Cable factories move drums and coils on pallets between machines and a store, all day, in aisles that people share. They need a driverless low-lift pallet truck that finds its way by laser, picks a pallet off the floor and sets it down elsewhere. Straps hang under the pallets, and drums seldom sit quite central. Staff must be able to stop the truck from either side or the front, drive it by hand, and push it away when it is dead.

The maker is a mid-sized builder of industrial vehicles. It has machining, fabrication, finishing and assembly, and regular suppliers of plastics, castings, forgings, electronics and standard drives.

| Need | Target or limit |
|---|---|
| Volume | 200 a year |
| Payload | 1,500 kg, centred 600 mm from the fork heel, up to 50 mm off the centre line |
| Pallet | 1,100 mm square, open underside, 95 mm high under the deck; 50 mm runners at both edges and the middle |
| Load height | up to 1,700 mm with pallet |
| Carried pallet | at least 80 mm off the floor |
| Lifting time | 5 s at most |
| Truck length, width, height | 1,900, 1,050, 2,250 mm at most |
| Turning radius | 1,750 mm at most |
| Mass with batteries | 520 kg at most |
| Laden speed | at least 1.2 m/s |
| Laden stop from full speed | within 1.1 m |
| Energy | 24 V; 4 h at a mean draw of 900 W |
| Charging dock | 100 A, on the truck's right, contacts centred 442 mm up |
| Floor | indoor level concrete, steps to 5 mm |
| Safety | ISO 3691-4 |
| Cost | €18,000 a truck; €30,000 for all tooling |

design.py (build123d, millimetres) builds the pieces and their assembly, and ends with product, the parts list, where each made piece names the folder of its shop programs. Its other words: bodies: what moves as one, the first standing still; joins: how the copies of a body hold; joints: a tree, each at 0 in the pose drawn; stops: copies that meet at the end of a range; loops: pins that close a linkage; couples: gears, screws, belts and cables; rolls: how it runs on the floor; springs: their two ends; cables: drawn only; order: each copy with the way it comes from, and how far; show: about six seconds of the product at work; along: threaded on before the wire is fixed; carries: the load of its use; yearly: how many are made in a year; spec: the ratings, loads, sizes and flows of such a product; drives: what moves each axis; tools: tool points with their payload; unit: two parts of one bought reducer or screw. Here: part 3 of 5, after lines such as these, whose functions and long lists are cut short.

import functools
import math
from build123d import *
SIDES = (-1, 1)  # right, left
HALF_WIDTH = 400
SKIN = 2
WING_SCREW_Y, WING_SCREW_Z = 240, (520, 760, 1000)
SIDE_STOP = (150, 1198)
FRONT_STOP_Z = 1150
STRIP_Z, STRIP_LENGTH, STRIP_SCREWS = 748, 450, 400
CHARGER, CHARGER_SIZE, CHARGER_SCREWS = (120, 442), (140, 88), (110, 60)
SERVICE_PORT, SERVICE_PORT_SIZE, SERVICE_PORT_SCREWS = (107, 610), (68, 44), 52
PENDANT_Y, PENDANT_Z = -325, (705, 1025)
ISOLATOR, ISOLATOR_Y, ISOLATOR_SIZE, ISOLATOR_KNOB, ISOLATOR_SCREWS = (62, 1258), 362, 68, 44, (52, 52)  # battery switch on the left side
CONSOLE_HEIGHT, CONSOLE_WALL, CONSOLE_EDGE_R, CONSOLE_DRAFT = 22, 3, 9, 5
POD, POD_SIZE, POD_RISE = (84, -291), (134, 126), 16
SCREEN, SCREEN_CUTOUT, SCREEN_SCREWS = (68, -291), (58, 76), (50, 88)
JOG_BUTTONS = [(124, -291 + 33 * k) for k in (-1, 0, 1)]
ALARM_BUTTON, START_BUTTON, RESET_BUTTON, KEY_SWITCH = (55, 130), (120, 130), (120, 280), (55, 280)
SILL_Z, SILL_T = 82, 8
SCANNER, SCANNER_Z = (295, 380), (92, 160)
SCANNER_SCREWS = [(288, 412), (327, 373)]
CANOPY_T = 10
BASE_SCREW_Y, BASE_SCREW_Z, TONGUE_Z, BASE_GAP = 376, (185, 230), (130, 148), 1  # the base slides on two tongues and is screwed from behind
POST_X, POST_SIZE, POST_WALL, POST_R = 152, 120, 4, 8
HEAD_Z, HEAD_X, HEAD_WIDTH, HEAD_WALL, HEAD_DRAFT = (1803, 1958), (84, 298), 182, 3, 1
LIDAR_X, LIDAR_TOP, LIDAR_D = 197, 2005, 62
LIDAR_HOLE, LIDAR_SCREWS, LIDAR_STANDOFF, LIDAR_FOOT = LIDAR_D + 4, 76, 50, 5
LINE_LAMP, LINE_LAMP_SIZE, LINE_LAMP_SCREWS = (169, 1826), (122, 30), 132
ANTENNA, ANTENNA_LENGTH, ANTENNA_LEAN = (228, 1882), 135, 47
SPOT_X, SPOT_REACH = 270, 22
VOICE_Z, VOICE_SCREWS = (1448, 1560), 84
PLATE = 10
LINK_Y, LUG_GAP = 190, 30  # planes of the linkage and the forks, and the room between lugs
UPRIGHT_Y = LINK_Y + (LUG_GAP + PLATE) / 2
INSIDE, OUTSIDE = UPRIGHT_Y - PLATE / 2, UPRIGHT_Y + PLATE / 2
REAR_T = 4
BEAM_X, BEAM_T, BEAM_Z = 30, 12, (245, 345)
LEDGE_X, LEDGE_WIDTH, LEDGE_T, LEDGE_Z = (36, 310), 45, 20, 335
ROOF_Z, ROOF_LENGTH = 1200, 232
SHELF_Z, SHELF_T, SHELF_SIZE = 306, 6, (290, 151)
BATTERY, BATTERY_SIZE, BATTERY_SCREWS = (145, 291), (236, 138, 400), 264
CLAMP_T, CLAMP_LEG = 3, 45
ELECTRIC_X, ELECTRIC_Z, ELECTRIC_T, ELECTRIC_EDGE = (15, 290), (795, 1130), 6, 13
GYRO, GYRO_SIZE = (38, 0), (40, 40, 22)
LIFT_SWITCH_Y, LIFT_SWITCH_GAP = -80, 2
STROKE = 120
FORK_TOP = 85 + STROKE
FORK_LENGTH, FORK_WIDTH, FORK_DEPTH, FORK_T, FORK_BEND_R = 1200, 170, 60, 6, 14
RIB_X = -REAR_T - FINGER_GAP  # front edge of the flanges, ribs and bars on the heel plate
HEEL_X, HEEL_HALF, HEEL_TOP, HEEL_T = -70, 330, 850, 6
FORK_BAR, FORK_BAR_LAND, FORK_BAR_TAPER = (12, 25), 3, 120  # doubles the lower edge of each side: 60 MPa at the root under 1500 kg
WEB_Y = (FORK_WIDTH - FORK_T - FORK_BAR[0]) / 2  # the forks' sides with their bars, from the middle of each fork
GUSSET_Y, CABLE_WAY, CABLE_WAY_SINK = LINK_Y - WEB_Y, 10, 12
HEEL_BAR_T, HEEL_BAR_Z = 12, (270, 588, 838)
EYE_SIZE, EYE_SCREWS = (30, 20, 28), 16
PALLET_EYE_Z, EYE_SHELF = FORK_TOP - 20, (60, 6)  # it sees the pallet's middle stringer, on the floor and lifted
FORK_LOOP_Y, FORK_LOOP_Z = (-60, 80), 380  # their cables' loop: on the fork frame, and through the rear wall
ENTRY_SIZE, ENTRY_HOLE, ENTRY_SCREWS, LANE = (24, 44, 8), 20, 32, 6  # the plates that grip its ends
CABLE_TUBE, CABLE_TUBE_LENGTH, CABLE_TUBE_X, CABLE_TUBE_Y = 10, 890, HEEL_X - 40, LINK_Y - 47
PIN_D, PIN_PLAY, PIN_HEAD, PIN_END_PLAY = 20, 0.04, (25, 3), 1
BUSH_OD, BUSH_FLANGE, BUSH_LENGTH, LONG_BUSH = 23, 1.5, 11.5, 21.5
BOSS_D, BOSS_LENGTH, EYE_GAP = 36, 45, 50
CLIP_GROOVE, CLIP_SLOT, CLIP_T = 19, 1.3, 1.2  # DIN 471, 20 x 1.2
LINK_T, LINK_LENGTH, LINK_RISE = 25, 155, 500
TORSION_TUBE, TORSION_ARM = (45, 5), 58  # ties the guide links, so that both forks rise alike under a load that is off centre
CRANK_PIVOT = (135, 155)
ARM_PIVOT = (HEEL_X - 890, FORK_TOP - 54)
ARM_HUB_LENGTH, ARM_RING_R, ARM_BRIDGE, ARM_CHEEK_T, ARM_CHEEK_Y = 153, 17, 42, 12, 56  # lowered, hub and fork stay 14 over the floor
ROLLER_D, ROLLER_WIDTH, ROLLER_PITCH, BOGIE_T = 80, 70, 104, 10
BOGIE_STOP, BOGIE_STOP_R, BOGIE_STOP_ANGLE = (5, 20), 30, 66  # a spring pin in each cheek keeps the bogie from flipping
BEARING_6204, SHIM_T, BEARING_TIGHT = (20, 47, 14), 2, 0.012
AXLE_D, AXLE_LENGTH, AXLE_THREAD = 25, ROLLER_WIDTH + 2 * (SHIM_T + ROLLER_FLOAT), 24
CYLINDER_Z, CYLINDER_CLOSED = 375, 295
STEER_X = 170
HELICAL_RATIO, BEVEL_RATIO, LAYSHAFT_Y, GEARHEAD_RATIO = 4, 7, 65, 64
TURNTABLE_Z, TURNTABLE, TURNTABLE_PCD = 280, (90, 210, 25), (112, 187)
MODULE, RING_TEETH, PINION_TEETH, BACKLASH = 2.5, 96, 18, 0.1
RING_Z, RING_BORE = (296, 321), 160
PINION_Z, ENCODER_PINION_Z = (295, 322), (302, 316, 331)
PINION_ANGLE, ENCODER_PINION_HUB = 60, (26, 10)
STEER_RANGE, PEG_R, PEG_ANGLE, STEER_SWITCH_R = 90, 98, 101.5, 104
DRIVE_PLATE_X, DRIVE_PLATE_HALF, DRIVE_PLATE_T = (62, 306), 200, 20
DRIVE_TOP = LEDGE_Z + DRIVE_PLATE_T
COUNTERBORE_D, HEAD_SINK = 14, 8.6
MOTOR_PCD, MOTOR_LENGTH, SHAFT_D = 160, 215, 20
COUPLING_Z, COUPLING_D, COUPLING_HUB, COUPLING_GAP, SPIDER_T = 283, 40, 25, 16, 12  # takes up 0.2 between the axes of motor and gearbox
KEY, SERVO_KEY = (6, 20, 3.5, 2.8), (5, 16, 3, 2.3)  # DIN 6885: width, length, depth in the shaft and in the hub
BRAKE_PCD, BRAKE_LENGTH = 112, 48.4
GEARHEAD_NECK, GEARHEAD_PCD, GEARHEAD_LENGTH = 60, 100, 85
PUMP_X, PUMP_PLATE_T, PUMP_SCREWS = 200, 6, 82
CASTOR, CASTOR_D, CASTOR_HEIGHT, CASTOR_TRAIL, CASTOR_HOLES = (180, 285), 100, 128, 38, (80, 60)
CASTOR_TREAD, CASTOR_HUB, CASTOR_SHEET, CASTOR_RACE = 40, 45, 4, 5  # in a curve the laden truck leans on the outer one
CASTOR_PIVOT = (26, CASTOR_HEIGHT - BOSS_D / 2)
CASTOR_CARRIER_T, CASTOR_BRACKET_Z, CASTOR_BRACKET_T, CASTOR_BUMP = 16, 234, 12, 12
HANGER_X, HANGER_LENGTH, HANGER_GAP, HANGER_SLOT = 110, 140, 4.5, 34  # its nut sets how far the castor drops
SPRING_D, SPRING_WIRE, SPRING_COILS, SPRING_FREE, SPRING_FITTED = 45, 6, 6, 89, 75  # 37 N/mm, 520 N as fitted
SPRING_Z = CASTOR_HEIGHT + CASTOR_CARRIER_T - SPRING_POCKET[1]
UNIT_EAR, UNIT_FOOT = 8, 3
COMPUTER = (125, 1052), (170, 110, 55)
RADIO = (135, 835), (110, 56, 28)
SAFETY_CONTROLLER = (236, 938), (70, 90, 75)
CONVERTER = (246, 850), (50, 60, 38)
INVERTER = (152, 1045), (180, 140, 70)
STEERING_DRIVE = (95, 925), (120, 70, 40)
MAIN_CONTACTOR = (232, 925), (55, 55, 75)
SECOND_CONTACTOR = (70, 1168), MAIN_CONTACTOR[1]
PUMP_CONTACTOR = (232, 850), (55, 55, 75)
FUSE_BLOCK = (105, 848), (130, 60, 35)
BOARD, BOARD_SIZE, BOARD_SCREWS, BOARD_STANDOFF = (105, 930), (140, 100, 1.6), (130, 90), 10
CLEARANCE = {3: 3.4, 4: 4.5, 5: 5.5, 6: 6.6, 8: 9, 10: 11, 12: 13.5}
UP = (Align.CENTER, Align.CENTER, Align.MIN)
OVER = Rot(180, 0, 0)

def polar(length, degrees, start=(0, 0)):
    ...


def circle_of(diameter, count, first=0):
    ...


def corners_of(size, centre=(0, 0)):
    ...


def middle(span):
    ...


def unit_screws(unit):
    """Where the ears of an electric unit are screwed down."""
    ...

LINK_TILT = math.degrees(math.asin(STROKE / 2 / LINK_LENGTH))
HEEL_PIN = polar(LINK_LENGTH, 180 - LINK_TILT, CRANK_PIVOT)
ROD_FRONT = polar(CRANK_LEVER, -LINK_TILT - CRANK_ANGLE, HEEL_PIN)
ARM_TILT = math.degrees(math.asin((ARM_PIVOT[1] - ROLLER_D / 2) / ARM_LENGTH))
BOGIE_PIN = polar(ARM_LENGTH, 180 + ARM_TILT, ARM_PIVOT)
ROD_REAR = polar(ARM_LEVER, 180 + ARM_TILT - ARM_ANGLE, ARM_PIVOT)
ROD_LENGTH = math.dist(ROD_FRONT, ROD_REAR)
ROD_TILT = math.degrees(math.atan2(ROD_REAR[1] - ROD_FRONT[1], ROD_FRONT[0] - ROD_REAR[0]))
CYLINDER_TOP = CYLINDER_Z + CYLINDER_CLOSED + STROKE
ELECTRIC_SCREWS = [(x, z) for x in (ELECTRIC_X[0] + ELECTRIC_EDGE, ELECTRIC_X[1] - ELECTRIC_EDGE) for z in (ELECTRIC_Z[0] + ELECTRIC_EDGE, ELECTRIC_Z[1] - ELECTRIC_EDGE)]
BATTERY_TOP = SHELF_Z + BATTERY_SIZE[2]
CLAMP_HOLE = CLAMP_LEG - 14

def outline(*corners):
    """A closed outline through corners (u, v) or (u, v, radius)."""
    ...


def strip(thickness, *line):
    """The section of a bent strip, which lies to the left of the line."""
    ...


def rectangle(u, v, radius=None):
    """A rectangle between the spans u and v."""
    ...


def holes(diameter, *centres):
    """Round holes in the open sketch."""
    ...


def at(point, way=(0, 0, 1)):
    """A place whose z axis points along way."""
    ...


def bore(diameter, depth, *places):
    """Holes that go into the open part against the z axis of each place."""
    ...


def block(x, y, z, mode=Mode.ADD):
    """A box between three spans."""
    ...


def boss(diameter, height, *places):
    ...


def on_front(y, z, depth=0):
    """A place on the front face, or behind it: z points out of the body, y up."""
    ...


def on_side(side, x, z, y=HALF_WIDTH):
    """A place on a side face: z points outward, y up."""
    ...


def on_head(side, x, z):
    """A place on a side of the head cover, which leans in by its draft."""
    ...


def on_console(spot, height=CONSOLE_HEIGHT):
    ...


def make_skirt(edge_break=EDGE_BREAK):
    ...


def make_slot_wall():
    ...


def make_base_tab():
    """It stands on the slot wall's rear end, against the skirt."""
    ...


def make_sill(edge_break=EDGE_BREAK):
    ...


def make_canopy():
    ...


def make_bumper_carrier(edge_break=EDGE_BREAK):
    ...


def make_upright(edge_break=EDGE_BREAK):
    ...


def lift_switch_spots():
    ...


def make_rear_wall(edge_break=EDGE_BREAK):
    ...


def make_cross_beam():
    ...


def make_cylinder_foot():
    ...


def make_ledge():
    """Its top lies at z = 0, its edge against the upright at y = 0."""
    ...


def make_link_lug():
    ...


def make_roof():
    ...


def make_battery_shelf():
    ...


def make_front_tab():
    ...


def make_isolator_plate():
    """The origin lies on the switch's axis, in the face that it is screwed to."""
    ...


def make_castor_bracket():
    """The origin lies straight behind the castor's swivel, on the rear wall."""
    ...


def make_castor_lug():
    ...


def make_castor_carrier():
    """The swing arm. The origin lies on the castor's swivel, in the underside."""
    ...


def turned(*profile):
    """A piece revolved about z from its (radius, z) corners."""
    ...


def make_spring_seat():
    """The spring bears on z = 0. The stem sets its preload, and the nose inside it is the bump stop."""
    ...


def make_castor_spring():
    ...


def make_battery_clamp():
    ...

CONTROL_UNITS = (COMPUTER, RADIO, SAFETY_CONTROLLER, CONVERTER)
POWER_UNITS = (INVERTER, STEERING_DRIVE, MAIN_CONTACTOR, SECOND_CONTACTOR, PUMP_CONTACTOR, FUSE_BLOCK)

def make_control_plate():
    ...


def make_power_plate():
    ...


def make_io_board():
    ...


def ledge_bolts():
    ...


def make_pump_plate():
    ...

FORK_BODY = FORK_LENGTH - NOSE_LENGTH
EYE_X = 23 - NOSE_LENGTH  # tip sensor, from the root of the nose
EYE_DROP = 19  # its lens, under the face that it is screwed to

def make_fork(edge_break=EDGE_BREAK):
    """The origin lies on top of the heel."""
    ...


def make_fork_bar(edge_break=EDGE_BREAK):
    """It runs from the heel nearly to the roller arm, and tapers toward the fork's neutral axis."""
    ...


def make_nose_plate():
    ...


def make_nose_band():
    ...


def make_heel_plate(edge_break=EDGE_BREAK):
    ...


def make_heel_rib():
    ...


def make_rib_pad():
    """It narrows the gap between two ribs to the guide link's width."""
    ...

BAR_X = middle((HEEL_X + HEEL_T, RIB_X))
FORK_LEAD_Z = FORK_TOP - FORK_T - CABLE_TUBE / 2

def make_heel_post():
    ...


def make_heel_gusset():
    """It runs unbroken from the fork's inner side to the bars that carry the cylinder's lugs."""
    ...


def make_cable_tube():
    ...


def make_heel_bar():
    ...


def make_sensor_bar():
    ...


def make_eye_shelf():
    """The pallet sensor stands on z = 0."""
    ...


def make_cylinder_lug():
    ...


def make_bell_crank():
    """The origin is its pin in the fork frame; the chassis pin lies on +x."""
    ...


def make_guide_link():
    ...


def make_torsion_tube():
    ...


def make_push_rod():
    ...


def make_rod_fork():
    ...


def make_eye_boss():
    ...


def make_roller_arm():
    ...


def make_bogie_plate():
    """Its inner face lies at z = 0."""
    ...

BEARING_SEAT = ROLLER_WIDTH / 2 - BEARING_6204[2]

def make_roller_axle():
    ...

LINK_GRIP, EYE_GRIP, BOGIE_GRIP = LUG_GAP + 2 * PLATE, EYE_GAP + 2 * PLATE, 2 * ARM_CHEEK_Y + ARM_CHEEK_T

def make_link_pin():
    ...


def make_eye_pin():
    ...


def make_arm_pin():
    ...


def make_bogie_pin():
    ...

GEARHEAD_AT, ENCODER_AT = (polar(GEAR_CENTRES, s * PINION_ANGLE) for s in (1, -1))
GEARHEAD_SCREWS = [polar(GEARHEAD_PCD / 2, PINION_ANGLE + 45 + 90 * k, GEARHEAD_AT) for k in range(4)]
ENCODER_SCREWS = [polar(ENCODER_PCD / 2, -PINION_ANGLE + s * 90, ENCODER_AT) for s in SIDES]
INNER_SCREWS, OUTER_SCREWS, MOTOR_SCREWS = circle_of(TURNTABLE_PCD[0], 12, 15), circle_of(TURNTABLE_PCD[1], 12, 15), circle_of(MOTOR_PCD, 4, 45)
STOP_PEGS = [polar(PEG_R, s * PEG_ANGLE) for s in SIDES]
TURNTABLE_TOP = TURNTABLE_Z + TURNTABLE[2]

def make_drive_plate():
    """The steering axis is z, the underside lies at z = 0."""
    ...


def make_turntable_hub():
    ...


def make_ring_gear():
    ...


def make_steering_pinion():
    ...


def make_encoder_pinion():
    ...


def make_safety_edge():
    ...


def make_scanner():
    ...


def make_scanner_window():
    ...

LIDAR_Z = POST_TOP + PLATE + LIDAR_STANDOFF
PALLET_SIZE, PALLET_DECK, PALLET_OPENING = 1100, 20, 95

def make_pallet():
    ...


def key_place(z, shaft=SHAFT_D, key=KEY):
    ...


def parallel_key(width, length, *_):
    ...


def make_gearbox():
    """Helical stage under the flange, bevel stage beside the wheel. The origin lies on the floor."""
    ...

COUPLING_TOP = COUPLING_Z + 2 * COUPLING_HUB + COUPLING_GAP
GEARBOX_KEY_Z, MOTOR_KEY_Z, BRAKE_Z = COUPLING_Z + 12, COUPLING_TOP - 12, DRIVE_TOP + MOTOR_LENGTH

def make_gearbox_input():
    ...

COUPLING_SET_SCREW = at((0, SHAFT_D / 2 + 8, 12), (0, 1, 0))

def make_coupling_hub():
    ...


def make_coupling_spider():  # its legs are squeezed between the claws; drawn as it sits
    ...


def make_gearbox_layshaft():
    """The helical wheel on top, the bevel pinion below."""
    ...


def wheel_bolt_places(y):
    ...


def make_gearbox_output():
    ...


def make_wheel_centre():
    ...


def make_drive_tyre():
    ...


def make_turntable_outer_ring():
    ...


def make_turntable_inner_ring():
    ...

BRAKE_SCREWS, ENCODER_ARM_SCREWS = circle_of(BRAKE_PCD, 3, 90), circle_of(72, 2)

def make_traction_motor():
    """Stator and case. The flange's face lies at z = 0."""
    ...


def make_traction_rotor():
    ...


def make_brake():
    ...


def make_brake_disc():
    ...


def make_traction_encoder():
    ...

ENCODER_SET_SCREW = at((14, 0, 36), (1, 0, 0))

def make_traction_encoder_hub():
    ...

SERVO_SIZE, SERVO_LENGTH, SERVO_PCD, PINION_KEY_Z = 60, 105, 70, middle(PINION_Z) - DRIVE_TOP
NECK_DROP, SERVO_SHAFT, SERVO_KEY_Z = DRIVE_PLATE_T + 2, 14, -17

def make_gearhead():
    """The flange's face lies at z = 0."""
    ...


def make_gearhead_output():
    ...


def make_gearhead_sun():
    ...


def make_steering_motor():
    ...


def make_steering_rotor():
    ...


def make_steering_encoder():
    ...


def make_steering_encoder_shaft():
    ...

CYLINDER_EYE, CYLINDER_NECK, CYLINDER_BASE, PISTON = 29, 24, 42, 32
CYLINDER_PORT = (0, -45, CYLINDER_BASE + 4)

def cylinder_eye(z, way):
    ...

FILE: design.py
def make_cylinder_barrel():
    """It stands on its lower pin."""
    top = CYLINDER_CLOSED - CYLINDER_NECK - 22
    with BuildPart() as barrel:
        boss(50, top - CYLINDER_NECK, (0, 0, CYLINDER_NECK))
        chamfer(barrel.edges().filter_by(GeomType.CIRCLE), 2)
        boss(21, 25, at((0, CYLINDER_PORT[1] + 25, CYLINDER_PORT[2]), (0, -1, 0)))  # G1/4 port with its hose-burst valve
        bore(40, STROKE + PISTON, (0, 0, CYLINDER_BASE + STROKE + PISTON))
        bore(25.1, top - CYLINDER_BASE, (0, 0, top))
        add(cylinder_eye(0, 1))
    return barrel.part


def make_cylinder_rod():
    with BuildPart() as rod:
        boss(39.9, PISTON, (0, 0, CYLINDER_BASE))
        boss(25, CYLINDER_CLOSED - CYLINDER_NECK - CYLINDER_BASE, (0, 0, CYLINDER_BASE))
        add(cylinder_eye(CYLINDER_CLOSED, -1))
    return rod.part


PUMP_AXIS = 68


def make_power_pack():
    """Motor to the left, valve block in the middle, tank to the right."""
    with BuildPart() as pack:
        boss(112, 135, at((0, 30, PUMP_AXIS), (0, 1, 0)))
        boss(124, 135, at((0, -30, PUMP_AXIS), (0, -1, 0)))
        fillet([pack.edges().sort_by(Axis.Y)[k] for k in (0, -1)], 12)
        block((-60, 60), (-30, 30), (0, 132))
        boss(36, 50, (25, 0, 132))  # lowering valve
        boss(20, 22, (-30, 0, 132))  # relief valve
        boss(34, 24, (0, -120, PUMP_AXIS + 56))  # filler
        boss(21, 18, at((-60, 0, 40), (-1, 0, 0)))  # G1/4 port
        boss(17, 12, at((60, 0, 40), (1, 0, 0)))  # G1/8 port to the brake, behind the check valve
        boss(14, 22, *[(s * 18, 135, PUMP_AXIS + 46) for s in SIDES])  # terminals
        bore(10, 20, *[at((s * PUMP_SCREWS / 2, 0, 0), (0, 0, -1)) for s in SIDES])
    return pack.part


BATTERY_POLES = [(10 + 30 * k, 0) for k in range(4)]  # two of plus, two of minus
CHARGE_POLE = [(-20, 0)]  # dead until the charger answers
BATTERY_PLUGS = [(-100 + 15 * k, 0) for k in range(3)]


def make_battery():
    length, width, height = BATTERY_SIZE
    with BuildPart() as battery:
        Box(length, width, height, align=UP)
        fillet(battery.edges().filter_by(Axis.Z), 6)
        with BuildSketch():  # feet
            RectangleRounded(BATTERY_SCREWS + 20, 60, 6)
            holes(CLEARANCE[6], *[(s * BATTERY_SCREWS / 2, 0) for s in SIDES])
        extrude(amount=4)
        boss(20, 14, *[(*spot, height) for spot in BATTERY_POLES + CHARGE_POLE])
        block((BATTERY_POLES[1][0] + 13, BATTERY_POLES[2][0] - 13), (-30, 30), (height, height + 28))  # insulating wall between plus and minus
        with Locations(*[(*spot, height) for spot in BATTERY_PLUGS]):  # sockets of its management board
            Box(12, 20, 14, align=UP)
        bore(8, 14, *[(0, s * (BATTERY[1] - OUTSIDE - CLAMP_HOLE), height) for s in SIDES])
    return battery.part


ISOLATOR_DEPTH = 58
ISOLATOR_STUDS = [at((-ISOLATOR_SIZE / 2 - 12, s * 18, -24), (-1, 0, 0)) for s in SIDES]


def make_isolator():
    """It is screwed behind z = 0."""
    with BuildPart() as switch:
        with BuildSketch():
            RectangleRounded(ISOLATOR_SIZE, ISOLATOR_SIZE, 6)
        extrude(amount=-ISOLATOR_DEPTH)
        boss(16, 12, *[place * OVER for place in ISOLATOR_STUDS])
        bore(5, 12, *[(*spot, 0) for spot in corners_of(ISOLATOR_SCREWS)])
    return switch.part


def make_isolator_knob():
    proud = HALF_WIDTH - ISOLATOR_Y + 3
    with BuildPart() as knob:
        boss(ISOLATOR_KNOB, proud, (0, 0, 0))
        with BuildSketch(Plane.XY.offset(proud)):
            SlotOverall(ISOLATOR_KNOB - 2, 12, rotation=90)
        extrude(amount=18)
        fillet(knob.edges().group_by(Axis.Z)[-1], 3)
        bore(7, 12, at((6, 0, proud + 9), (1, 0, 0)))  # for a padlock
    return knob.part


def cased_unit(size, rows, studs=False, fins=0):
    """A controller on two ears. Its lid has rows of sockets, or studs for heavy leads in the upper row."""
    length, width, height = size
    with BuildPart() as unit:
        with BuildSketch():
            RectangleRounded(length + 4 * UNIT_EAR - 2, width, 4)
            holes(CLEARANCE[4], *unit_screws(((0, 0), size)))
        extrude(amount=UNIT_FOOT)
        Box(length, width, height, align=UP)
        if fins:
            with Locations((0, width / 4, height)):
                with GridLocations(length / (fins + 1), 0, fins, 1):
                    Box(length / (fins + 1) / 2, width / 2, 16, mode=Mode.SUBTRACT)
        if studs:
            boss(14, 10, *[(*spot, height) for spot in lid_row(size, rows[0], 1)])
        for count, row in zip(rows, LID_ROWS):
            if count and not (studs and row > 0):
                with Locations(*[(*spot, height) for spot in lid_row(size, count, row)]):
                    Box(min(length / count - 2, 20), 14, 10, align=UP)
    return unit.part


def lid_row(size, count, row):
    """The upper (1), lower (-1) or middle (0) row on a unit's lid."""
    return [(size[0] * ((k + 0.5) / count - 0.5), row * size[1] / 4) for k in range(count)]


LID_ROWS = (1, -1, 0)
UNIT_ROWS = {COMPUTER: (0, 11), RADIO: (0, 3), SAFETY_CONTROLLER: (7, 7, 5), CONVERTER: (3, 1), INVERTER: (5, 7), STEERING_DRIVE: (3, 3),
             MAIN_CONTACTOR: (2, 1), SECOND_CONTACTOR: (2, 1), PUMP_CONTACTOR: (2, 1), FUSE_BLOCK: (6, 3)}


def electric_unit(unit, fins=0):
    return cased_unit(unit[1], UNIT_ROWS[unit], unit in POWER_UNITS and unit != STEERING_DRIVE, fins)


def make_gyro():
    return cased_unit(GYRO_SIZE, (0, 1))


def make_photo_eye():
    """It hangs under z = 0 and looks along -x."""
    with BuildPart() as eye:
        Box(*EYE_SIZE, align=(Align.CENTER, Align.CENTER, Align.MAX))
        fillet(eye.edges().filter_by(Axis.Z), 2)
        bore(10, 1, at((-EYE_SIZE[0] / 2, 0, -EYE_DROP), (-1, 0, 0)))
        bore(4, 10, *[(s * EYE_SCREWS / 2, 0, 0) for s in SIDES])
    return eye.part


SWITCH_LENGTH = 40


def make_proximity_switch():
    """Its face lies at z = 0."""
    with BuildPart() as switch:
        Cylinder(6, SWITCH_LENGTH, align=UP)
        boss(9, 8, (0, 0, SWITCH_LENGTH))
    return switch.part


def make_load_roller():
    with BuildPart() as roller:
        Cylinder(ROLLER_D / 2, ROLLER_WIDTH)
        fillet(roller.edges().filter_by(GeomType.CIRCLE), 3)
        Hole(20)
        bore(BEARING_6204[1] - BEARING_TIGHT, BEARING_6204[2], *[at((0, 0, s * ROLLER_WIDTH / 2), (0, 0, s)) for s in SIDES])
    return roller.part


def ring(inside, outside, height):
    with BuildPart() as piece:
        Cylinder(outside / 2, height, align=UP)
        Hole(inside / 2)
    return piece.part


def make_bearing_inner_ring():
    return ring(BEARING_6204[0], 28.6, BEARING_6204[2])


def make_bearing_outer_ring():
    return ring(29.2, *BEARING_6204[1:])


def make_bush(length=BUSH_LENGTH):  # wrapped, so that it springs tight in its 23 H7 housing; drawn closed, as it sits
    inner, outer, low = PIN_D / 2, BUSH_OD / 2, BUSH_FLANGE - length
    return turned((inner, low), (outer - 0.2, low), (outer, low + 0.6), (outer, 0), (15, 0), (15, BUSH_FLANGE), (inner + 0.8, BUSH_FLANGE), (inner, BUSH_FLANGE - 0.8))


def make_long_bush():
    return make_bush(LONG_BUSH)


def make_circlip():
    inner = CLIP_GROOVE / 2
    with BuildPart() as clip:
        with BuildSketch():
            with Locations((0, 0.5)):
                Circle(inner + 2.1)
            add(rectangle((-5.8, 5.8), (-inner - 3.4, -6)))
            holes(CLIP_GROOVE, (0, 0))
            add(rectangle((-1.8, 1.8), (-20, 0)), mode=Mode.SUBTRACT)
            holes(2, *[(s * 3.8, -11) for s in SIDES])
        extrude(amount=CLIP_T)
    return clip.part


CASTOR_AXLE = (-CASTOR_TRAIL, 0, CASTOR_D / 2 - CASTOR_HEIGHT)
CASTOR_FORK_TOP = -CASTOR_SHEET - 2 * CASTOR_RACE


def make_castor_plate():
    under = CASTOR_FORK_TOP - CASTOR_SHEET - 0.1
    with BuildPart() as plate:
        with BuildSketch():
            RectangleRounded(100, 85, 7.5)
            holes(CLEARANCE[8], *corners_of(CASTOR_HOLES))
        extrude(amount=-CASTOR_SHEET)
        with Locations((0, 0, -CASTOR_SHEET - CASTOR_RACE)):  # upper ball race
            Cone(29, 23, CASTOR_RACE, align=UP)
        boss(12, -under, (0, 0, under))  # king pin, riveted under the fork
        boss(18, 3, (0, 0, under - 3))
    return plate.part


def make_castor_fork():
    top, half = CASTOR_FORK_TOP, CASTOR_HUB / 2 + CASTOR_SHEET
    with BuildPart() as fork:
        with BuildSketch(Plane.YZ):
            add(strip(CASTOR_SHEET, (half, -CASTOR_HEIGHT), (half, top, 2 * CASTOR_SHEET), (-half, top, 2 * CASTOR_SHEET), (-half, -CASTOR_HEIGHT)))
        extrude(amount=CASTOR_D, both=True)
        with BuildSketch(Plane.XZ):
            add(outline((32, top), (-30, top), (-CASTOR_TRAIL - 16, CASTOR_AXLE[2] - 13, 12), (-CASTOR_TRAIL + 8, CASTOR_AXLE[2] - 13, 12), (32, top - 10)))
        extrude(amount=CASTOR_D, both=True, mode=Mode.INTERSECT)
        with Locations((0, 0, top)):  # lower ball race
            Cone(32, 29, CASTOR_RACE - 0.1, align=UP)
        bore(12.2, 10, (0, 0, top + CASTOR_RACE))
        boss(10, 2 * half, at((CASTOR_AXLE[0], -half, CASTOR_AXLE[2]), (0, 1, 0)))  # axle bolt and nut
        for s in SIDES:
            with BuildSketch(Plane((CASTOR_AXLE[0], s * half, CASTOR_AXLE[2]), (1, 0, 0), (0, s, 0))):
                RegularPolygon(8, 6, major_radius=False)
            extrude(amount=6.5)
    return fork.part


def make_castor_wheel():
    with BuildPart() as wheel:
        with Locations(Location(CASTOR_AXLE, (90, 0, 0))):
            Cylinder(CASTOR_D / 2, CASTOR_TREAD)
            fillet(wheel.edges().filter_by(GeomType.CIRCLE), 3)
            Cylinder(36, CASTOR_TREAD + 2)  # thread guards
            Cylinder(11, CASTOR_HUB - 0.4)
            Hole(5.1)
    return wheel.part


# ---------------------------------------------------------------- standard fasteners

SOCKET = {3: 2.5, 4: 3, 5: 4, 6: 5, 8: 6, 10: 8, 12: 10}


def screw(head, size, length, socket, top):
    """A screw from its head's (radius, z) corners; the shank points to -z."""
    lead = 0.1 * size
    with BuildPart() as piece:
        add(turned((0, -length), (size / 2 - lead, -length), (size / 2, lead - length), *head, (0, top)))
        with BuildSketch(Plane.XY.offset(top)):
            RegularPolygon(socket / 2, 6, major_radius=False)
        extrude(amount=-0.4 * size, mode=Mode.SUBTRACT)
    return piece.part


@functools.cache
def cap_screw(size, length):  # ISO 4762
    r = {3: 5.5, 4: 7, 5: 8.5, 6: 10, 8: 13, 10: 16, 12: 18}[size] / 2
    return screw([(size / 2, 0), (r, 0), (r, 0.9 * size), (r - 0.1 * size, size)], size, length, SOCKET[size], size)


@functools.cache
def button_screw(size, length):  # ISO 7380
    r, top = {4: 7.6, 5: 9.5, 6: 10.5}[size] / 2, 0.55 * size
    return screw([(size / 2, 0), (r, 0), (r, 0.15 * top), (0.8 * r, 0.65 * top), (0.5 * r, top)], size, length, SOCKET[size - 1], top)


@functools.cache
def sunk_screw(size, length):  # ISO 10642
    return screw([(size / 2, -0.62 * size), (1.12 * size, 0)], size, length, {4: 2.5, 8: 5}[size], 0)


def hexagon(flats, height, thread=0, stud=0, length=0):
    """A nut, a hexagon bolt or a standoff."""
    with BuildPart() as piece:
        with BuildSketch():
            RegularPolygon(flats / 2, 6, major_radius=False)
        extrude(amount=height)
        if thread:
            bore(thread, min(height, 2.4 * thread), (0, 0, height))
        if stud:
            boss(stud, length, (0, 0, -length))
    return piece.part


def lock_nut(size, flats, body, height):  # ISO 10511
    with BuildPart() as nut:
        add(hexagon(flats, body))
        with Locations((0, 0, body)):
            Cone(0.47 * flats, 0.4 * flats, height - body, align=UP)
        bore(size, height, (0, 0, height))
    return nut.part


def make_set_screw():
    with BuildPart() as piece:
        boss(4, 8, (0, 0, -8))
        with BuildSketch():
            RegularPolygon(1, 6, major_radius=False)
        extrude(amount=-2, mode=Mode.SUBTRACT)
    return piece.part


def make_clinch_nut():
    return turned((3, -0.9), (4.35, -0.9), (4.35, 0), (5.5, 0), (5.5, 4), (3, 4))


def make_spring_pin():  # ISO 8752, 0.5 oversize when free; drawn as it sits in its hole
    size, length = BOGIE_STOP
    with BuildPart() as piece:
        boss(size, length, (0, 0, -length))
        chamfer(piece.edges().filter_by(GeomType.CIRCLE), 0.5)
        bore(size - 2, length, (0, 0, 0))
        block((-0.3, 0.3), (-size, 0), (-length, 0), Mode.SUBTRACT)
    return piece.part


def make_cable_entry():
    with BuildPart() as plate:
        with BuildSketch():
            RectangleRounded(*ENTRY_SIZE[:2], 4)
            holes(4.2, *[(0, k * LANE) for k in (-1, 0, 1)])
            holes(CLEARANCE[4], *[(0, s * ENTRY_SCREWS / 2) for s in SIDES])
        extrude(amount=ENTRY_SIZE[2])
    return plate.part


def make_tube_grommet():  # its ribs are squeezed in the tube's end; drawn as it sits
    with BuildPart() as plug:
        for size, length, radius in ((CABLE_TUBE - 0.4, 2, 1.5), (CABLE_TUBE - 2, -8, 0.5)):
            with BuildSketch():
                RectangleRounded(size, size, radius)
                holes(5, (0, 0))
            extrude(amount=length)
    return plug.part


def grommet(hole, inside, wall):
    """A flange in front of the wall, and a tapered lip behind it."""
    neck, way = hole / 2, inside / 2
    return turned((way, -wall - 3), (neck - 0.5, -wall - 3), (neck + 1, -wall), (neck, -wall), (neck, 0), (neck + 2.5, 0), (neck + 2.5, 1.2), (neck + 1.7, 2), (way, 2))


# ---------------------------------------------------------------- places


def across(spot, y, way=1):
    """A place on a pin's axis at (x, z), with z along +y or -y."""
    return Location(Plane((spot[0], y, spot[1]), (1, 0, 0), (0, way, 0)))


def swung(spot, y, degrees):
    """A place at (x, z) whose x axis rises by that angle."""
    return Location((spot[0], y, spot[1]), (0, -degrees, 0))


def raised(spot):
    return spot[0], spot[1] + LINK_RISE


def faces_of(spots, half):
    """Both faces of the links at each spot, the right side first."""
    return [across(spot, s * LINK_Y + k * half, k) for s in SIDES for spot in spots for k in SIDES]


def clip_on(place, grip):
    return place * Pos(0, 0, -grip - PIN_END_PLAY - (CLIP_SLOT + CLIP_T) / 2)


def behind(spot, depth):
    """A screw that comes from behind a panel of that depth."""
    return at((*spot, -depth), (0, 0, -1))


def unit_place(unit):
    return on_side(-1 if unit in CONTROL_UNITS else 1, *unit[0], OUTSIDE + ELECTRIC_T)


LUG_Y, EYE_Y = (LUG_GAP + PLATE) / 2, (EYE_GAP + PLATE) / 2
ROLLER_SPOTS = [(BOGIE_PIN[0] + k * ROLLER_PITCH / 2, BOGIE_PIN[1]) for k in SIDES]
LINK_PINS = [
    *[across(spot, s * (LINK_Y - LINK_GRIP / 2), -s) for spot in (CRANK_PIVOT, raised(CRANK_PIVOT)) for s in SIDES],
    *[across((BEAM_X, z), LINK_GRIP / 2) for z in (CYLINDER_Z, CYLINDER_TOP)],
]
EYE_PINS = [
    *[across(spot, s * (LINK_Y + EYE_GRIP / 2), s) for spot in (HEEL_PIN, raised(HEEL_PIN), ROD_FRONT, ROD_REAR) for s in SIDES],
    *[across(CASTOR_PIVOT, s * (CASTOR[1] + EYE_GRIP / 2), s) for s in SIDES],
]
ARM_PINS = [across(ARM_PIVOT, s * (LINK_Y + FORK_WIDTH / 2), s) for s in SIDES]
BOGIE_PINS = [across(BOGIE_PIN, s * (LINK_Y + BOGIE_GRIP / 2), s) for s in SIDES]
CASTORS = [Pos(CASTOR[0], s * CASTOR[1], CASTOR_HEIGHT) for s in SIDES]
CASTOR_SPRINGS = [Pos(CASTOR[0], s * CASTOR[1], SPRING_Z) for s in SIDES]
BRACKET_TOP = CASTOR_BRACKET_Z + CASTOR_BRACKET_T
FLIPS = [OVER, Rot(0, 0, 0)]  # a flat piece of the left side, turned over for the right
STEER = Pos(STEER_X, 0, 0)
DRIVE = STEER * Pos(0, 0, DRIVE_TOP)
MOTOR = DRIVE * Rot(0, 0, 180)
BRAKE = MOTOR * Pos(0, 0, MOTOR_LENGTH)
COUPLING_HUBS = [STEER * Pos(0, 0, COUPLING_Z), STEER * Pos(0, 0, COUPLING_TOP) * OVER]
GEARHEAD = DRIVE * Pos(*GEARHEAD_AT) * Rot(0, 0, PINION_ANGLE)
SERVO = GEARHEAD * Pos(0, 0, GEARHEAD_LENGTH)
ENCODER = DRIVE * Pos(*ENCODER_AT) * Rot(0, 0, -PINION_ANGLE)
PINION, ENCODER_PINION = (DRIVE * Pos(*spot) * Rot(0, 0, 180 / PINION_TEETH) for spot in (GEARHEAD_AT, ENCODER_AT))
PUMP = Pos(PUMP_X, 0, LEDGE_Z + LINK_RISE + PUMP_PLATE_T)
BATTERIES = [Pos(BATTERY[0], s * BATTERY[1], SHELF_Z) for s in SIDES]
CLAMPS = [Pos(BATTERY[0], s * OUTSIDE, BATTERY_TOP) * Rot(0, 0, 90 - s * 90) for s in SIDES]
IO_BOARD = on_side(-1, *BOARD, OUTSIDE + ELECTRIC_T + BOARD_STANDOFF)
EYES = [*[Pos(HEEL_X - FORK_BODY + EYE_X, s * LINK_Y, FORK_TOP - FORK_T) for s in SIDES], Pos(BAR_X, 0, PALLET_EYE_Z - EYE_DROP) * OVER]
ENTRIES = [Pos(BAR_X, FORK_LOOP_Y[0], HEEL_BAR_Z[0] + HEEL_BAR_T), Location(Plane((0, FORK_LOOP_Y[1], FORK_LOOP_Z), (0, 0, -1), (1, 0, 0)))]
LIFT_SWITCH_X = RIB_X + LIFT_SWITCH_GAP
SWITCHES = [*[at((LIFT_SWITCH_X, y, z), (1, 0, 0)) for y, z in lift_switch_spots()], STEER * Pos(STEER_SWITCH_R, 0, LEDGE_Z - 1)]
SCANNERS = [Pos(SCANNER[0], s * SCANNER[1]) * Rot(0, 0, 45 * s - 45) for s in SIDES]
BATTERY_SWITCH = on_side(1, *ISOLATOR, ISOLATOR_Y)

STOPS = [*[on_side(s, *SIDE_STOP) for s in SIDES], on_front(0, FRONT_STOP_Z, SKIN)]
POD_TOP = CONSOLE_HEIGHT + POD_RISE
BUTTONS = [*[on_console(spot, POD_TOP) for spot in JOG_BUTTONS], *[on_console(spot) for spot in (ALARM_BUTTON, START_BUTTON, RESET_BUTTON, KEY_SWITCH)]]
TOUCH_SCREEN = on_console(SCREEN, POD_TOP)
LIGHT_STRIP, CHARGING, SERVICE = on_front(0, STRIP_Z, SKIN), on_side(-1, *CHARGER), on_side(-1, *SERVICE_PORT)
PENDANT = on_front(PENDANT_Y, middle(PENDANT_Z))
POST_FACE = POST_X + POST_SIZE / 2
VOICE = Location(Plane((POST_FACE, 0, middle(VOICE_Z)), (0, 1, 0), (1, 0, 0)))
SPOT = Location(Plane((SPOT_X, 0, HEAD_Z[0]), (1, 0, 0), (0, 0, -1)))
LIDAR = Pos(LIDAR_X, 0, LIDAR_Z)
LINE_LAMPS = [on_head(s, *LINE_LAMP) for s in SIDES]
ANTENNAS = [on_head(s, *ANTENNA) * Rot(0, 0, -s * ANTENNA_LEAN) for s in SIDES]
LIDAR_POSTS = [LIDAR * Pos(*spot) for spot in corners_of((LIDAR_SCREWS, LIDAR_SCREWS))]


if __name__ == "__main__":
    thin_nut, standoff, board_standoff = hexagon(17, 4, 12), hexagon(8, LIDAR_STANDOFF, 5, 5, 8), hexagon(5.5, BOARD_STANDOFF, 3, 3, 6)
    castor_bolt, small_nut, antenna_nut = hexagon(13, 5.3, 0, 8, 12), lock_nut(4, 7, 3.2, 5), hexagon(13, 4, 8)
    shim, end_washer = ring(20, 28, SHIM_T), ring(6.6, 28, 3)
    assembly = Compound(children=[
        *[Pos(0, s * UPRIGHT_Y, 0) * make_upright() for s in SIDES],  # Upright
        Location() * make_rear_wall(),  # Rear wall-1
        Pos(BEAM_X, 0, BEAM_Z[0]) * make_cross_beam(),  # Cross beam-1
        *[Pos(0, s * LUG_Y, 0) * make_cylinder_foot() for s in SIDES],  # Cylinder foot
        *[Pos(0, s * INSIDE, LEDGE_Z + rise - LEDGE_T * (s < 0)) * flip * make_ledge() for rise in (0, LINK_RISE) for s, flip in zip(SIDES, FLIPS)],  # Ledge
        *[swung(spot, s * (LINK_Y - LUG_Y), 0) * make_link_lug() for spot in (CRANK_PIVOT, raised(CRANK_PIVOT)) for s in SIDES],  # Link lug
        Pos(0, 0, ROOF_Z) * make_roof(),  # Roof-1
        *[Pos(0, 0, SHELF_Z - SHELF_T / 2) * flip * make_battery_shelf() for flip in FLIPS],  # Battery shelf
        *[on_front(s * WING_SCREW_Y, z, 2 * SKIN) * make_front_tab() for s in SIDES for z in WING_SCREW_Z],  # Front tab
        *[Pos(0, s * CASTOR[1], CASTOR_BRACKET_Z + CASTOR_BRACKET_T / 2) * flip * make_castor_bracket() for s, flip in zip(SIDES, FLIPS)],  # Castor bracket
        *[Pos(0, s * CASTOR[1] + k * EYE_Y, 0) * make_castor_lug() for s in SIDES for k in SIDES],  # Castor lug
        BATTERY_SWITCH * make_isolator_plate(),  # Isolator plate-1

        Location() * make_skirt(),  # Skirt-1
        Pos(0, 0, SILL_Z + SILL_T) * make_slot_wall(),  # Slot wall-1
        Pos(0, 0, SILL_Z) * make_sill(),  # Sill-1
        *[Pos(0, 0, SCANNER_Z[1] + CANOPY_T / 2) * flip * make_canopy() for flip in FLIPS],  # Canopy
        Location() * make_bumper_carrier(),  # Bumper carrier-1
        *[Pos(0, s * BASE_SCREW_Y, 0) * make_base_tab() for s in SIDES],  # Base tab
        *[at((-REAR_T, s * BASE_SCREW_Y, z), (-1, 0, 0)) * cap_screw(8, 12) for s in SIDES for z in BASE_SCREW_Z],  # Base screw

        *[Pos(HEEL_X, s * LINK_Y, FORK_TOP) * make_fork() for s in SIDES],  # Fork
        *[Pos(HEEL_X, s * LINK_Y + k * (FORK_WIDTH / 2 - FORK_T - FORK_BAR[0] / 2), FORK_TOP) * make_fork_bar() for s in SIDES for k in SIDES],  # Fork bar
        *[Pos(HEEL_X - FORK_BODY, s * LINK_Y, FORK_TOP) * make_nose_plate() for s in SIDES],  # Nose plate
        *[Pos(HEEL_X - FORK_BODY, s * LINK_Y, FORK_TOP) * make_nose_band() for s in SIDES],  # Nose band
        Pos(HEEL_X, 0, 0) * make_heel_plate(),  # Heel plate-1
        *[Pos(0, s * LINK_Y + k * EYE_Y, 0) * make_heel_rib() for s in SIDES for k in SIDES],  # Heel rib
        *[place * make_rib_pad() for place in faces_of([raised(HEEL_PIN)], LUG_GAP / 2)],  # Rib pad
        *[Pos(0, s * (LINK_Y + WEB_Y), 0) * make_heel_post() for s in SIDES],  # Heel post
        *[Pos(0, s * GUSSET_Y, 0) * make_heel_gusset() for s in SIDES],  # Heel gusset
        *[Pos(CABLE_TUBE_X, s * CABLE_TUBE_Y, FORK_LEAD_Z) * make_cable_tube() for s in SIDES],  # Cable tube
        *[at((CABLE_TUBE_X - CABLE_TUBE_LENGTH * (k < 0), s * CABLE_TUBE_Y, FORK_LEAD_Z), (k, 0, 0)) * make_tube_grommet() for s in SIDES for k in SIDES],  # Tube grommet
        Pos(0, 0, HEEL_BAR_Z[0]) * make_sensor_bar(),  # Sensor bar-1
        Pos(0, 0, PALLET_EYE_Z - EYE_DROP) * make_eye_shelf(),  # Eye shelf-1
        *[Pos(0, 0, z) * make_heel_bar() for z in HEEL_BAR_Z[1:]],  # Heel bar
        *[Pos(0, s * LUG_Y, 0) * make_cylinder_lug() for s in SIDES],  # Cylinder lug
        *[place * make_photo_eye() for place in EYES],  # Photo eye
        *[place * Pos(k * EYE_SCREWS / 2, 0, FORK_T) * sunk_screw(4, 12) for place in EYES[:2] for k in SIDES],  # Tip eye screw
        *[EYES[2] * Pos(k * EYE_SCREWS / 2, 0, EYE_SHELF[1]) * cap_screw(4, 12) for k in SIDES],  # Pallet eye screw
        *[place * make_cable_entry() for place in ENTRIES],  # Cable entry
        *[place * Pos(0, k * ENTRY_SCREWS / 2, ENTRY_SIZE[2]) * cap_screw(4, 12) for place in ENTRIES for k in SIDES],  # Entry screw
        Pos(HEEL_X - PALLET_SIZE / 2, 0, FORK_TOP) * make_pallet(),  # Pallet-1

        *[swung(HEEL_PIN, s * LINK_Y, -LINK_TILT) * make_bell_crank() for s in SIDES],  # Bell crank
        *[swung(raised(HEEL_PIN), s * LINK_Y, -LINK_TILT) * make_guide_link() for s in SIDES],  # Guide link
        across(polar(TORSION_ARM, 180 - LINK_TILT, raised(CRANK_PIVOT)), 0) * make_torsion_tube(),  # Torsion tube-1
        *[across(spot, s * y) * make_eye_boss() for s in SIDES for spot, y in ((HEEL_PIN, LINK_Y), (ROD_FRONT, LINK_Y), (CASTOR_PIVOT, CASTOR[1]))],  # Eye boss
        *[swung(ROD_REAR, s * LINK_Y, -ROD_TILT) * Pos(ROD_LENGTH / 2, 0, 0) * make_push_rod() for s in SIDES],  # Push rod
        *[swung(spot, s * LINK_Y + k * EYE_Y, turn - ROD_TILT) * make_rod_fork() for s in SIDES for spot, turn in ((ROD_REAR, 0), (ROD_FRONT, 180)) for k in SIDES],  # Rod fork
        *[swung(ARM_PIVOT, s * LINK_Y, 180 + ARM_TILT) * make_roller_arm() for s in SIDES],  # Roller arm
        *[place * make_bush() for place in faces_of([CRANK_PIVOT], LINK_T / 2)],  # Crank bush
        *[place * make_long_bush() for place in faces_of((HEEL_PIN, ROD_FRONT), BOSS_LENGTH / 2)],  # Boss bush
        *[place * make_bush() for place in faces_of((raised(HEEL_PIN), raised(CRANK_PIVOT)), LINK_T / 2)],  # Link bush
        *[place * make_long_bush() for place in faces_of([ARM_PIVOT], ARM_HUB_LENGTH / 2)],  # Hub bush
        *[place * make_long_bush() for place in faces_of([ROD_REAR], BOSS_LENGTH / 2)],  # Lever bush
        *[place * make_bush() for place in faces_of([BOGIE_PIN], AXLE_LENGTH / 2 + BOGIE_T)],  # Bogie bush
        *[place * make_link_pin() for place in LINK_PINS],  # Link pin
        *[clip_on(place, LINK_GRIP) * make_circlip() for place in LINK_PINS],  # Link circlip
        *[place * make_eye_pin() for place in EYE_PINS],  # Eye pin
        *[clip_on(place, EYE_GRIP) * make_circlip() for place in EYE_PINS],  # Eye circlip
        *[place * make_arm_pin() for place in ARM_PINS],  # Arm pin
        *[clip_on(place, FORK_WIDTH) * make_circlip() for place in ARM_PINS],  # Arm circlip
        *[place * make_bogie_pin() for place in BOGIE_PINS],  # Bogie pin
        *[clip_on(place, BOGIE_GRIP) * make_circlip() for place in BOGIE_PINS],  # Bogie circlip
        *[place * make_spring_pin() for place in faces_of([polar(BOGIE_STOP_R, ARM_TILT + BOGIE_STOP_ANGLE, BOGIE_PIN)], BOGIE_GRIP / 2)],  # Bogie stop
        *[place * make_bogie_plate() for place in faces_of([BOGIE_PIN], AXLE_LENGTH / 2)],  # Bogie plate
        *[across(spot, s * LINK_Y) * make_roller_axle() for s in SIDES for spot in ROLLER_SPOTS],  # Roller axle
        *[across(spot, s * LINK_Y) * make_load_roller() for s in SIDES for spot in ROLLER_SPOTS],  # Load roller
        *[place * make_bearing_inner_ring() for place in faces_of(ROLLER_SPOTS, BEARING_SEAT)],  # Roller bearing inner ring
        *[place * make_bearing_outer_ring() for place in faces_of(ROLLER_SPOTS, BEARING_SEAT)],  # Roller bearing outer ring
        *[place * shim for place in faces_of(ROLLER_SPOTS, ROLLER_WIDTH / 2)],  # Roller shim
        *[place * sunk_screw(8, 25) for place in faces_of(ROLLER_SPOTS, AXLE_LENGTH / 2 + BOGIE_T)],  # Axle screw
        Pos(BEAM_X, 0, CYLINDER_Z) * make_cylinder_barrel(),  # Lift cylinder barrel-1
        Pos(BEAM_X, 0, CYLINDER_Z + STROKE) * make_cylinder_rod(),  # Lift cylinder rod-1

        *[place * make_castor_plate() for place in CASTORS],  # Castor plate
        *[place * make_castor_fork() for place in CASTORS],  # Castor fork
        *[place * make_castor_wheel() for place in CASTORS],  # Castor wheel
        *[place * make_castor_carrier() for place in CASTORS],  # Castor carrier
        *[place * behind(spot, CASTOR_SHEET) * castor_bolt for place in CASTORS for spot in corners_of(CASTOR_HOLES)],  # Castor bolt
        *[across(CASTOR_PIVOT, s * CASTOR[1] + k * BOSS_LENGTH / 2, k) * make_long_bush() for s in SIDES for k in SIDES],  # Castor bush
        *[place * Pos(0, 0, SPRING_FITTED) * make_spring_seat() for place in CASTOR_SPRINGS],  # Spring seat
        *[place * make_castor_spring() for place in CASTOR_SPRINGS],  # Castor spring
        *[Pos(CASTOR[0], s * CASTOR[1], BRACKET_TOP) * hexagon(18, 10.8, 12) for s in SIDES],  # Seat nut
        *[Pos(HANGER_X, s * CASTOR[1], CASTOR_HEIGHT) * OVER * hexagon(18, 7.5, 0, 12, HANGER_LENGTH) for s in SIDES],  # Hanger bolt
        *[Pos(HANGER_X, s * CASTOR[1], BRACKET_TOP + HANGER_GAP) * lock_nut(12, 18, 10.8, 14.4) for s in SIDES],  # Hanger nut

        STEER * make_gearbox(),  # Traction gearbox-1
        STEER * make_gearbox_input(),  # Traction gearbox input-1
        STEER * Pos(0, LAYSHAFT_Y, 0) * make_gearbox_layshaft(),  # Traction gearbox layshaft-1
        STEER * make_gearbox_output(),  # Traction gearbox output-1
        STEER * make_wheel_centre(),  # Drive wheel centre-1
        STEER * make_drive_tyre(),  # Drive tyre-1
        *[STEER * place * cap_screw(10, 25) for place in wheel_bolt_places(-18)],  # Wheel bolt
        STEER * Pos(0, 0, TURNTABLE_Z) * make_turntable_outer_ring(),  # Turntable outer ring-1
        STEER * Pos(0, 0, TURNTABLE_Z) * make_turntable_inner_ring(),  # Turntable inner ring-1
        STEER * Pos(0, 0, RING_Z[0]) * make_ring_gear(),  # Ring gear-1
        *[STEER * Pos(*spot, RING_Z[1] - HEAD_SINK) * cap_screw(8, 45) for spot in OUTER_SCREWS],  # Ring gear screw
        STEER * Pos(PEG_R, 0, RING_Z[1]) * cap_screw(10, 12),  # Steering peg-1
        STEER * Pos(0, 0, TURNTABLE_TOP) * make_turntable_hub(),  # Turntable hub-1
        STEER * Pos(0, 0, LEDGE_Z) * make_drive_plate(),  # Drive plate-1
        *[DRIVE * Pos(*spot, -HEAD_SINK) * cap_screw(8, 55) for spot in INNER_SCREWS],  # Turntable screw
        *[DRIVE * behind(spot, DRIVE_PLATE_T) * cap_screw(10, 12) for spot in STOP_PEGS],  # Steering stop
        *[Pos(*spot, DRIVE_TOP) * cap_screw(12, 35) for spot in ledge_bolts()],  # Drive bolt
        MOTOR * make_traction_motor(),  # Traction motor-1
        DRIVE * make_traction_rotor(),  # Traction rotor-1
        *[DRIVE * Pos(*spot, 12) * cap_screw(8, 25) for spot in MOTOR_SCREWS],  # Motor screw
        *[place * parallel_key(*KEY) for place in (*[STEER * key_place(z) for z in (MOTOR_KEY_Z, BRAKE_Z + 12, GEARBOX_KEY_Z)], PINION * key_place(PINION_KEY_Z))],  # Parallel key
        *[place * make_coupling_hub() for place in COUPLING_HUBS],  # Coupling hub
        STEER * Pos(0, 0, middle((COUPLING_Z, COUPLING_TOP)) - SPIDER_T / 2) * make_coupling_spider(),  # Coupling spider-1
        *[place * COUPLING_SET_SCREW * make_set_screw() for place in COUPLING_HUBS],  # Coupling screw
        BRAKE * make_brake(),  # Brake-1
        STEER * Pos(0, 0, BRAKE_Z) * make_brake_disc(),  # Brake disc-1
        *[BRAKE * Pos(*spot, BRAKE_LENGTH) * cap_screw(6, 60) for spot in BRAKE_SCREWS],  # Brake screw
        BRAKE * Pos(0, 0, BRAKE_LENGTH) * make_traction_encoder(),  # Traction encoder-1
        BRAKE * Pos(0, 0, BRAKE_LENGTH) * make_traction_encoder_hub(),  # Traction encoder hub-1
        *[BRAKE * Pos(*spot, BRAKE_LENGTH + 2) * cap_screw(4, 8) for spot in ENCODER_ARM_SCREWS],  # Traction encoder screw
        GEARHEAD * make_gearhead(),  # Steering gearhead-1
        PINION * make_gearhead_output(),  # Steering gearhead output-1
        GEARHEAD * make_gearhead_sun(),  # Steering gearhead sun-1
        *[DRIVE * Pos(*spot, 8) * cap_screw(6, 20) for spot in GEARHEAD_SCREWS],  # Gearhead screw
        PINION * Pos(0, 0, PINION_Z[0] - DRIVE_TOP) * make_steering_pinion(),  # Steering pinion-1
        PINION * Pos(0, 0, PINION_Z[0] - DRIVE_TOP - 3) * end_washer,  # Pinion washer-1
        PINION * behind((0, 0), DRIVE_TOP - PINION_Z[0] + 3) * cap_screw(6, 16),  # Pinion screw-1
        SERVO * make_steering_motor(),  # Steering motor-1
        SERVO * make_steering_rotor(),  # Steering rotor-1
        SERVO * key_place(SERVO_KEY_Z, SERVO_SHAFT, SERVO_KEY) * parallel_key(*SERVO_KEY),  # Servo key-1
        *[SERVO * Pos(*spot, 7) * cap_screw(4, 16) for spot in circle_of(SERVO_PCD, 4, 45)],  # Servo screw
        ENCODER * make_steering_encoder(),  # Steering encoder-1
        ENCODER_PINION * make_steering_encoder_shaft(),  # Steering encoder shaft-1
        *[DRIVE * Pos(*spot, 8) * cap_screw(6, 20) for spot in ENCODER_SCREWS],  # Steering encoder screw
        ENCODER_PINION * Pos(0, 0, ENCODER_PINION_Z[0] - DRIVE_TOP) * make_encoder_pinion(),  # Encoder pinion-1
        ENCODER_PINION * at((12.5, 0, ENCODER_PINION_Z[2] - 6 - DRIVE_TOP), (1, 0, 0)) * make_set_screw(),  # Set screw-1
        BRAKE * Pos(0, 0, BRAKE_LENGTH) * ENCODER_SET_SCREW * make_set_screw(),  # Set screw-2
        *[place * make_proximity_switch() for place in SWITCHES],  # Proximity switch
        *[place * Pos(0, 0, depth) * thin_nut for place, depth in zip(SWITCHES, (-LIFT_SWITCH_X, -LIFT_SWITCH_X, DRIVE_PLATE_T + 1))],  # Switch nut

        Pos(0, 0, LEDGE_Z + LINK_RISE) * make_pump_plate(),  # Pump plate-1
        PUMP * make_power_pack(),  # Hydraulic power pack-1
        *[PUMP * behind((s * PUMP_SCREWS / 2, 0), PUMP_PLATE_T) * cap_screw(10, 20) for s in SIDES],  # Pump screw
        *[Pos(*spot, PUMP.position.Z) * cap_screw(12, 25) for spot in ledge_bolts()],  # Pump plate bolt
        *[place * make_battery() for place in BATTERIES],  # Battery
        *[place * Pos(k * BATTERY_SCREWS / 2, 0, 4) * cap_screw(6, 10) for place in BATTERIES for k in SIDES],  # Battery screw
        *[place * make_battery_clamp() for place in CLAMPS],  # Battery clamp
        *[place * seat * cap_screw(8, 12) for seat in (Pos(0, CLAMP_HOLE, CLAMP_T), at((0, CLAMP_T, CLAMP_HOLE), (0, 1, 0))) for place in CLAMPS],  # Clamp screw
        Location(Plane.XZ.offset(OUTSIDE + ELECTRIC_T / 2)) * make_control_plate(),  # Control plate-1
        Location(Plane.XZ.offset(-OUTSIDE - ELECTRIC_T / 2)) * make_power_plate(),  # Power plate-1
        *[on_side(s, *spot, OUTSIDE + ELECTRIC_T) * cap_screw(6, 16) for s in SIDES for spot in ELECTRIC_SCREWS],  # Plate screw
        unit_place(COMPUTER) * electric_unit(COMPUTER, fins=12),  # Vehicle computer-1
        unit_place(RADIO) * electric_unit(RADIO),  # Wireless client-1
        unit_place(SAFETY_CONTROLLER) * electric_unit(SAFETY_CONTROLLER),  # Safety controller-1
        unit_place(CONVERTER) * electric_unit(CONVERTER),  # DC converter-1
        unit_place(INVERTER) * electric_unit(INVERTER),  # Traction inverter-1
        unit_place(STEERING_DRIVE) * electric_unit(STEERING_DRIVE),  # Steering drive-1
        *[unit_place(unit) * electric_unit(unit) for unit in (MAIN_CONTACTOR, SECOND_CONTACTOR)],  # Main contactor
        BATTERY_SWITCH * make_isolator(),  # Battery isolator-1
        BATTERY_SWITCH * make_isolator_knob(),  # Isolator knob-1
        *[BATTERY_SWITCH * Pos(*spot, SHELF_T) * button_screw(5, 16) for spot in corners_of(ISOLATOR_SCREWS)],  # Isolator screw
        unit_place(PUMP_CONTACTOR) * electric_unit(PUMP_CONTACTOR),  # Pump contactor-1
        unit_place(FUSE_BLOCK) * electric_unit(FUSE_BLOCK),  # Fuse block-1
        *[on_side(-1, *spot, OUTSIDE + ELECTRIC_T + UNIT_FOOT) * cap_screw(4, 8) for unit in CONTROL_UNITS for spot in unit_screws(unit)],  # Control unit screw
        *[on_side(1, *spot, OUTSIDE + ELECTRIC_T + UNIT_FOOT) * cap_screw(4, 8) for unit in POWER_UNITS for spot in unit_screws(unit)],  # Power unit screw
        IO_BOARD * make_io_board(),  # IO board-1
        *[IO_BOARD * Pos(*spot, -BOARD_STANDOFF) * board_standoff for spot in corners_of(BOARD_SCREWS)],  # Board standoff
        *[IO_BOARD * Pos(*spot, BOARD_SIZE[2]) * cap_screw(3, 6) for spot in corners_of(BOARD_SCREWS)],  # Board screw
        Pos(*GYRO, ROOF_Z) * make_gyro(),  # Inertial sensor-1
        *[Pos(*spot, ROOF_Z + UNIT_FOOT) * cap_screw(4, 8) for spot in unit_screws((GYRO, GYRO_SIZE))],  # Gyro screw

        *[place * make_scanner() for place in SCANNERS],  # Safety scanner
        *[place * make_scanner_window() for place in SCANNERS],  # Scanner window
        *[Pos(x, s * y, SCANNER_Z[1] + CANOPY_T) * button_screw(5, 16) for s in SIDES for x, y in SCANNER_SCREWS],  # Scanner screw
        Location() * make_safety_edge(),  # Safety edge-1
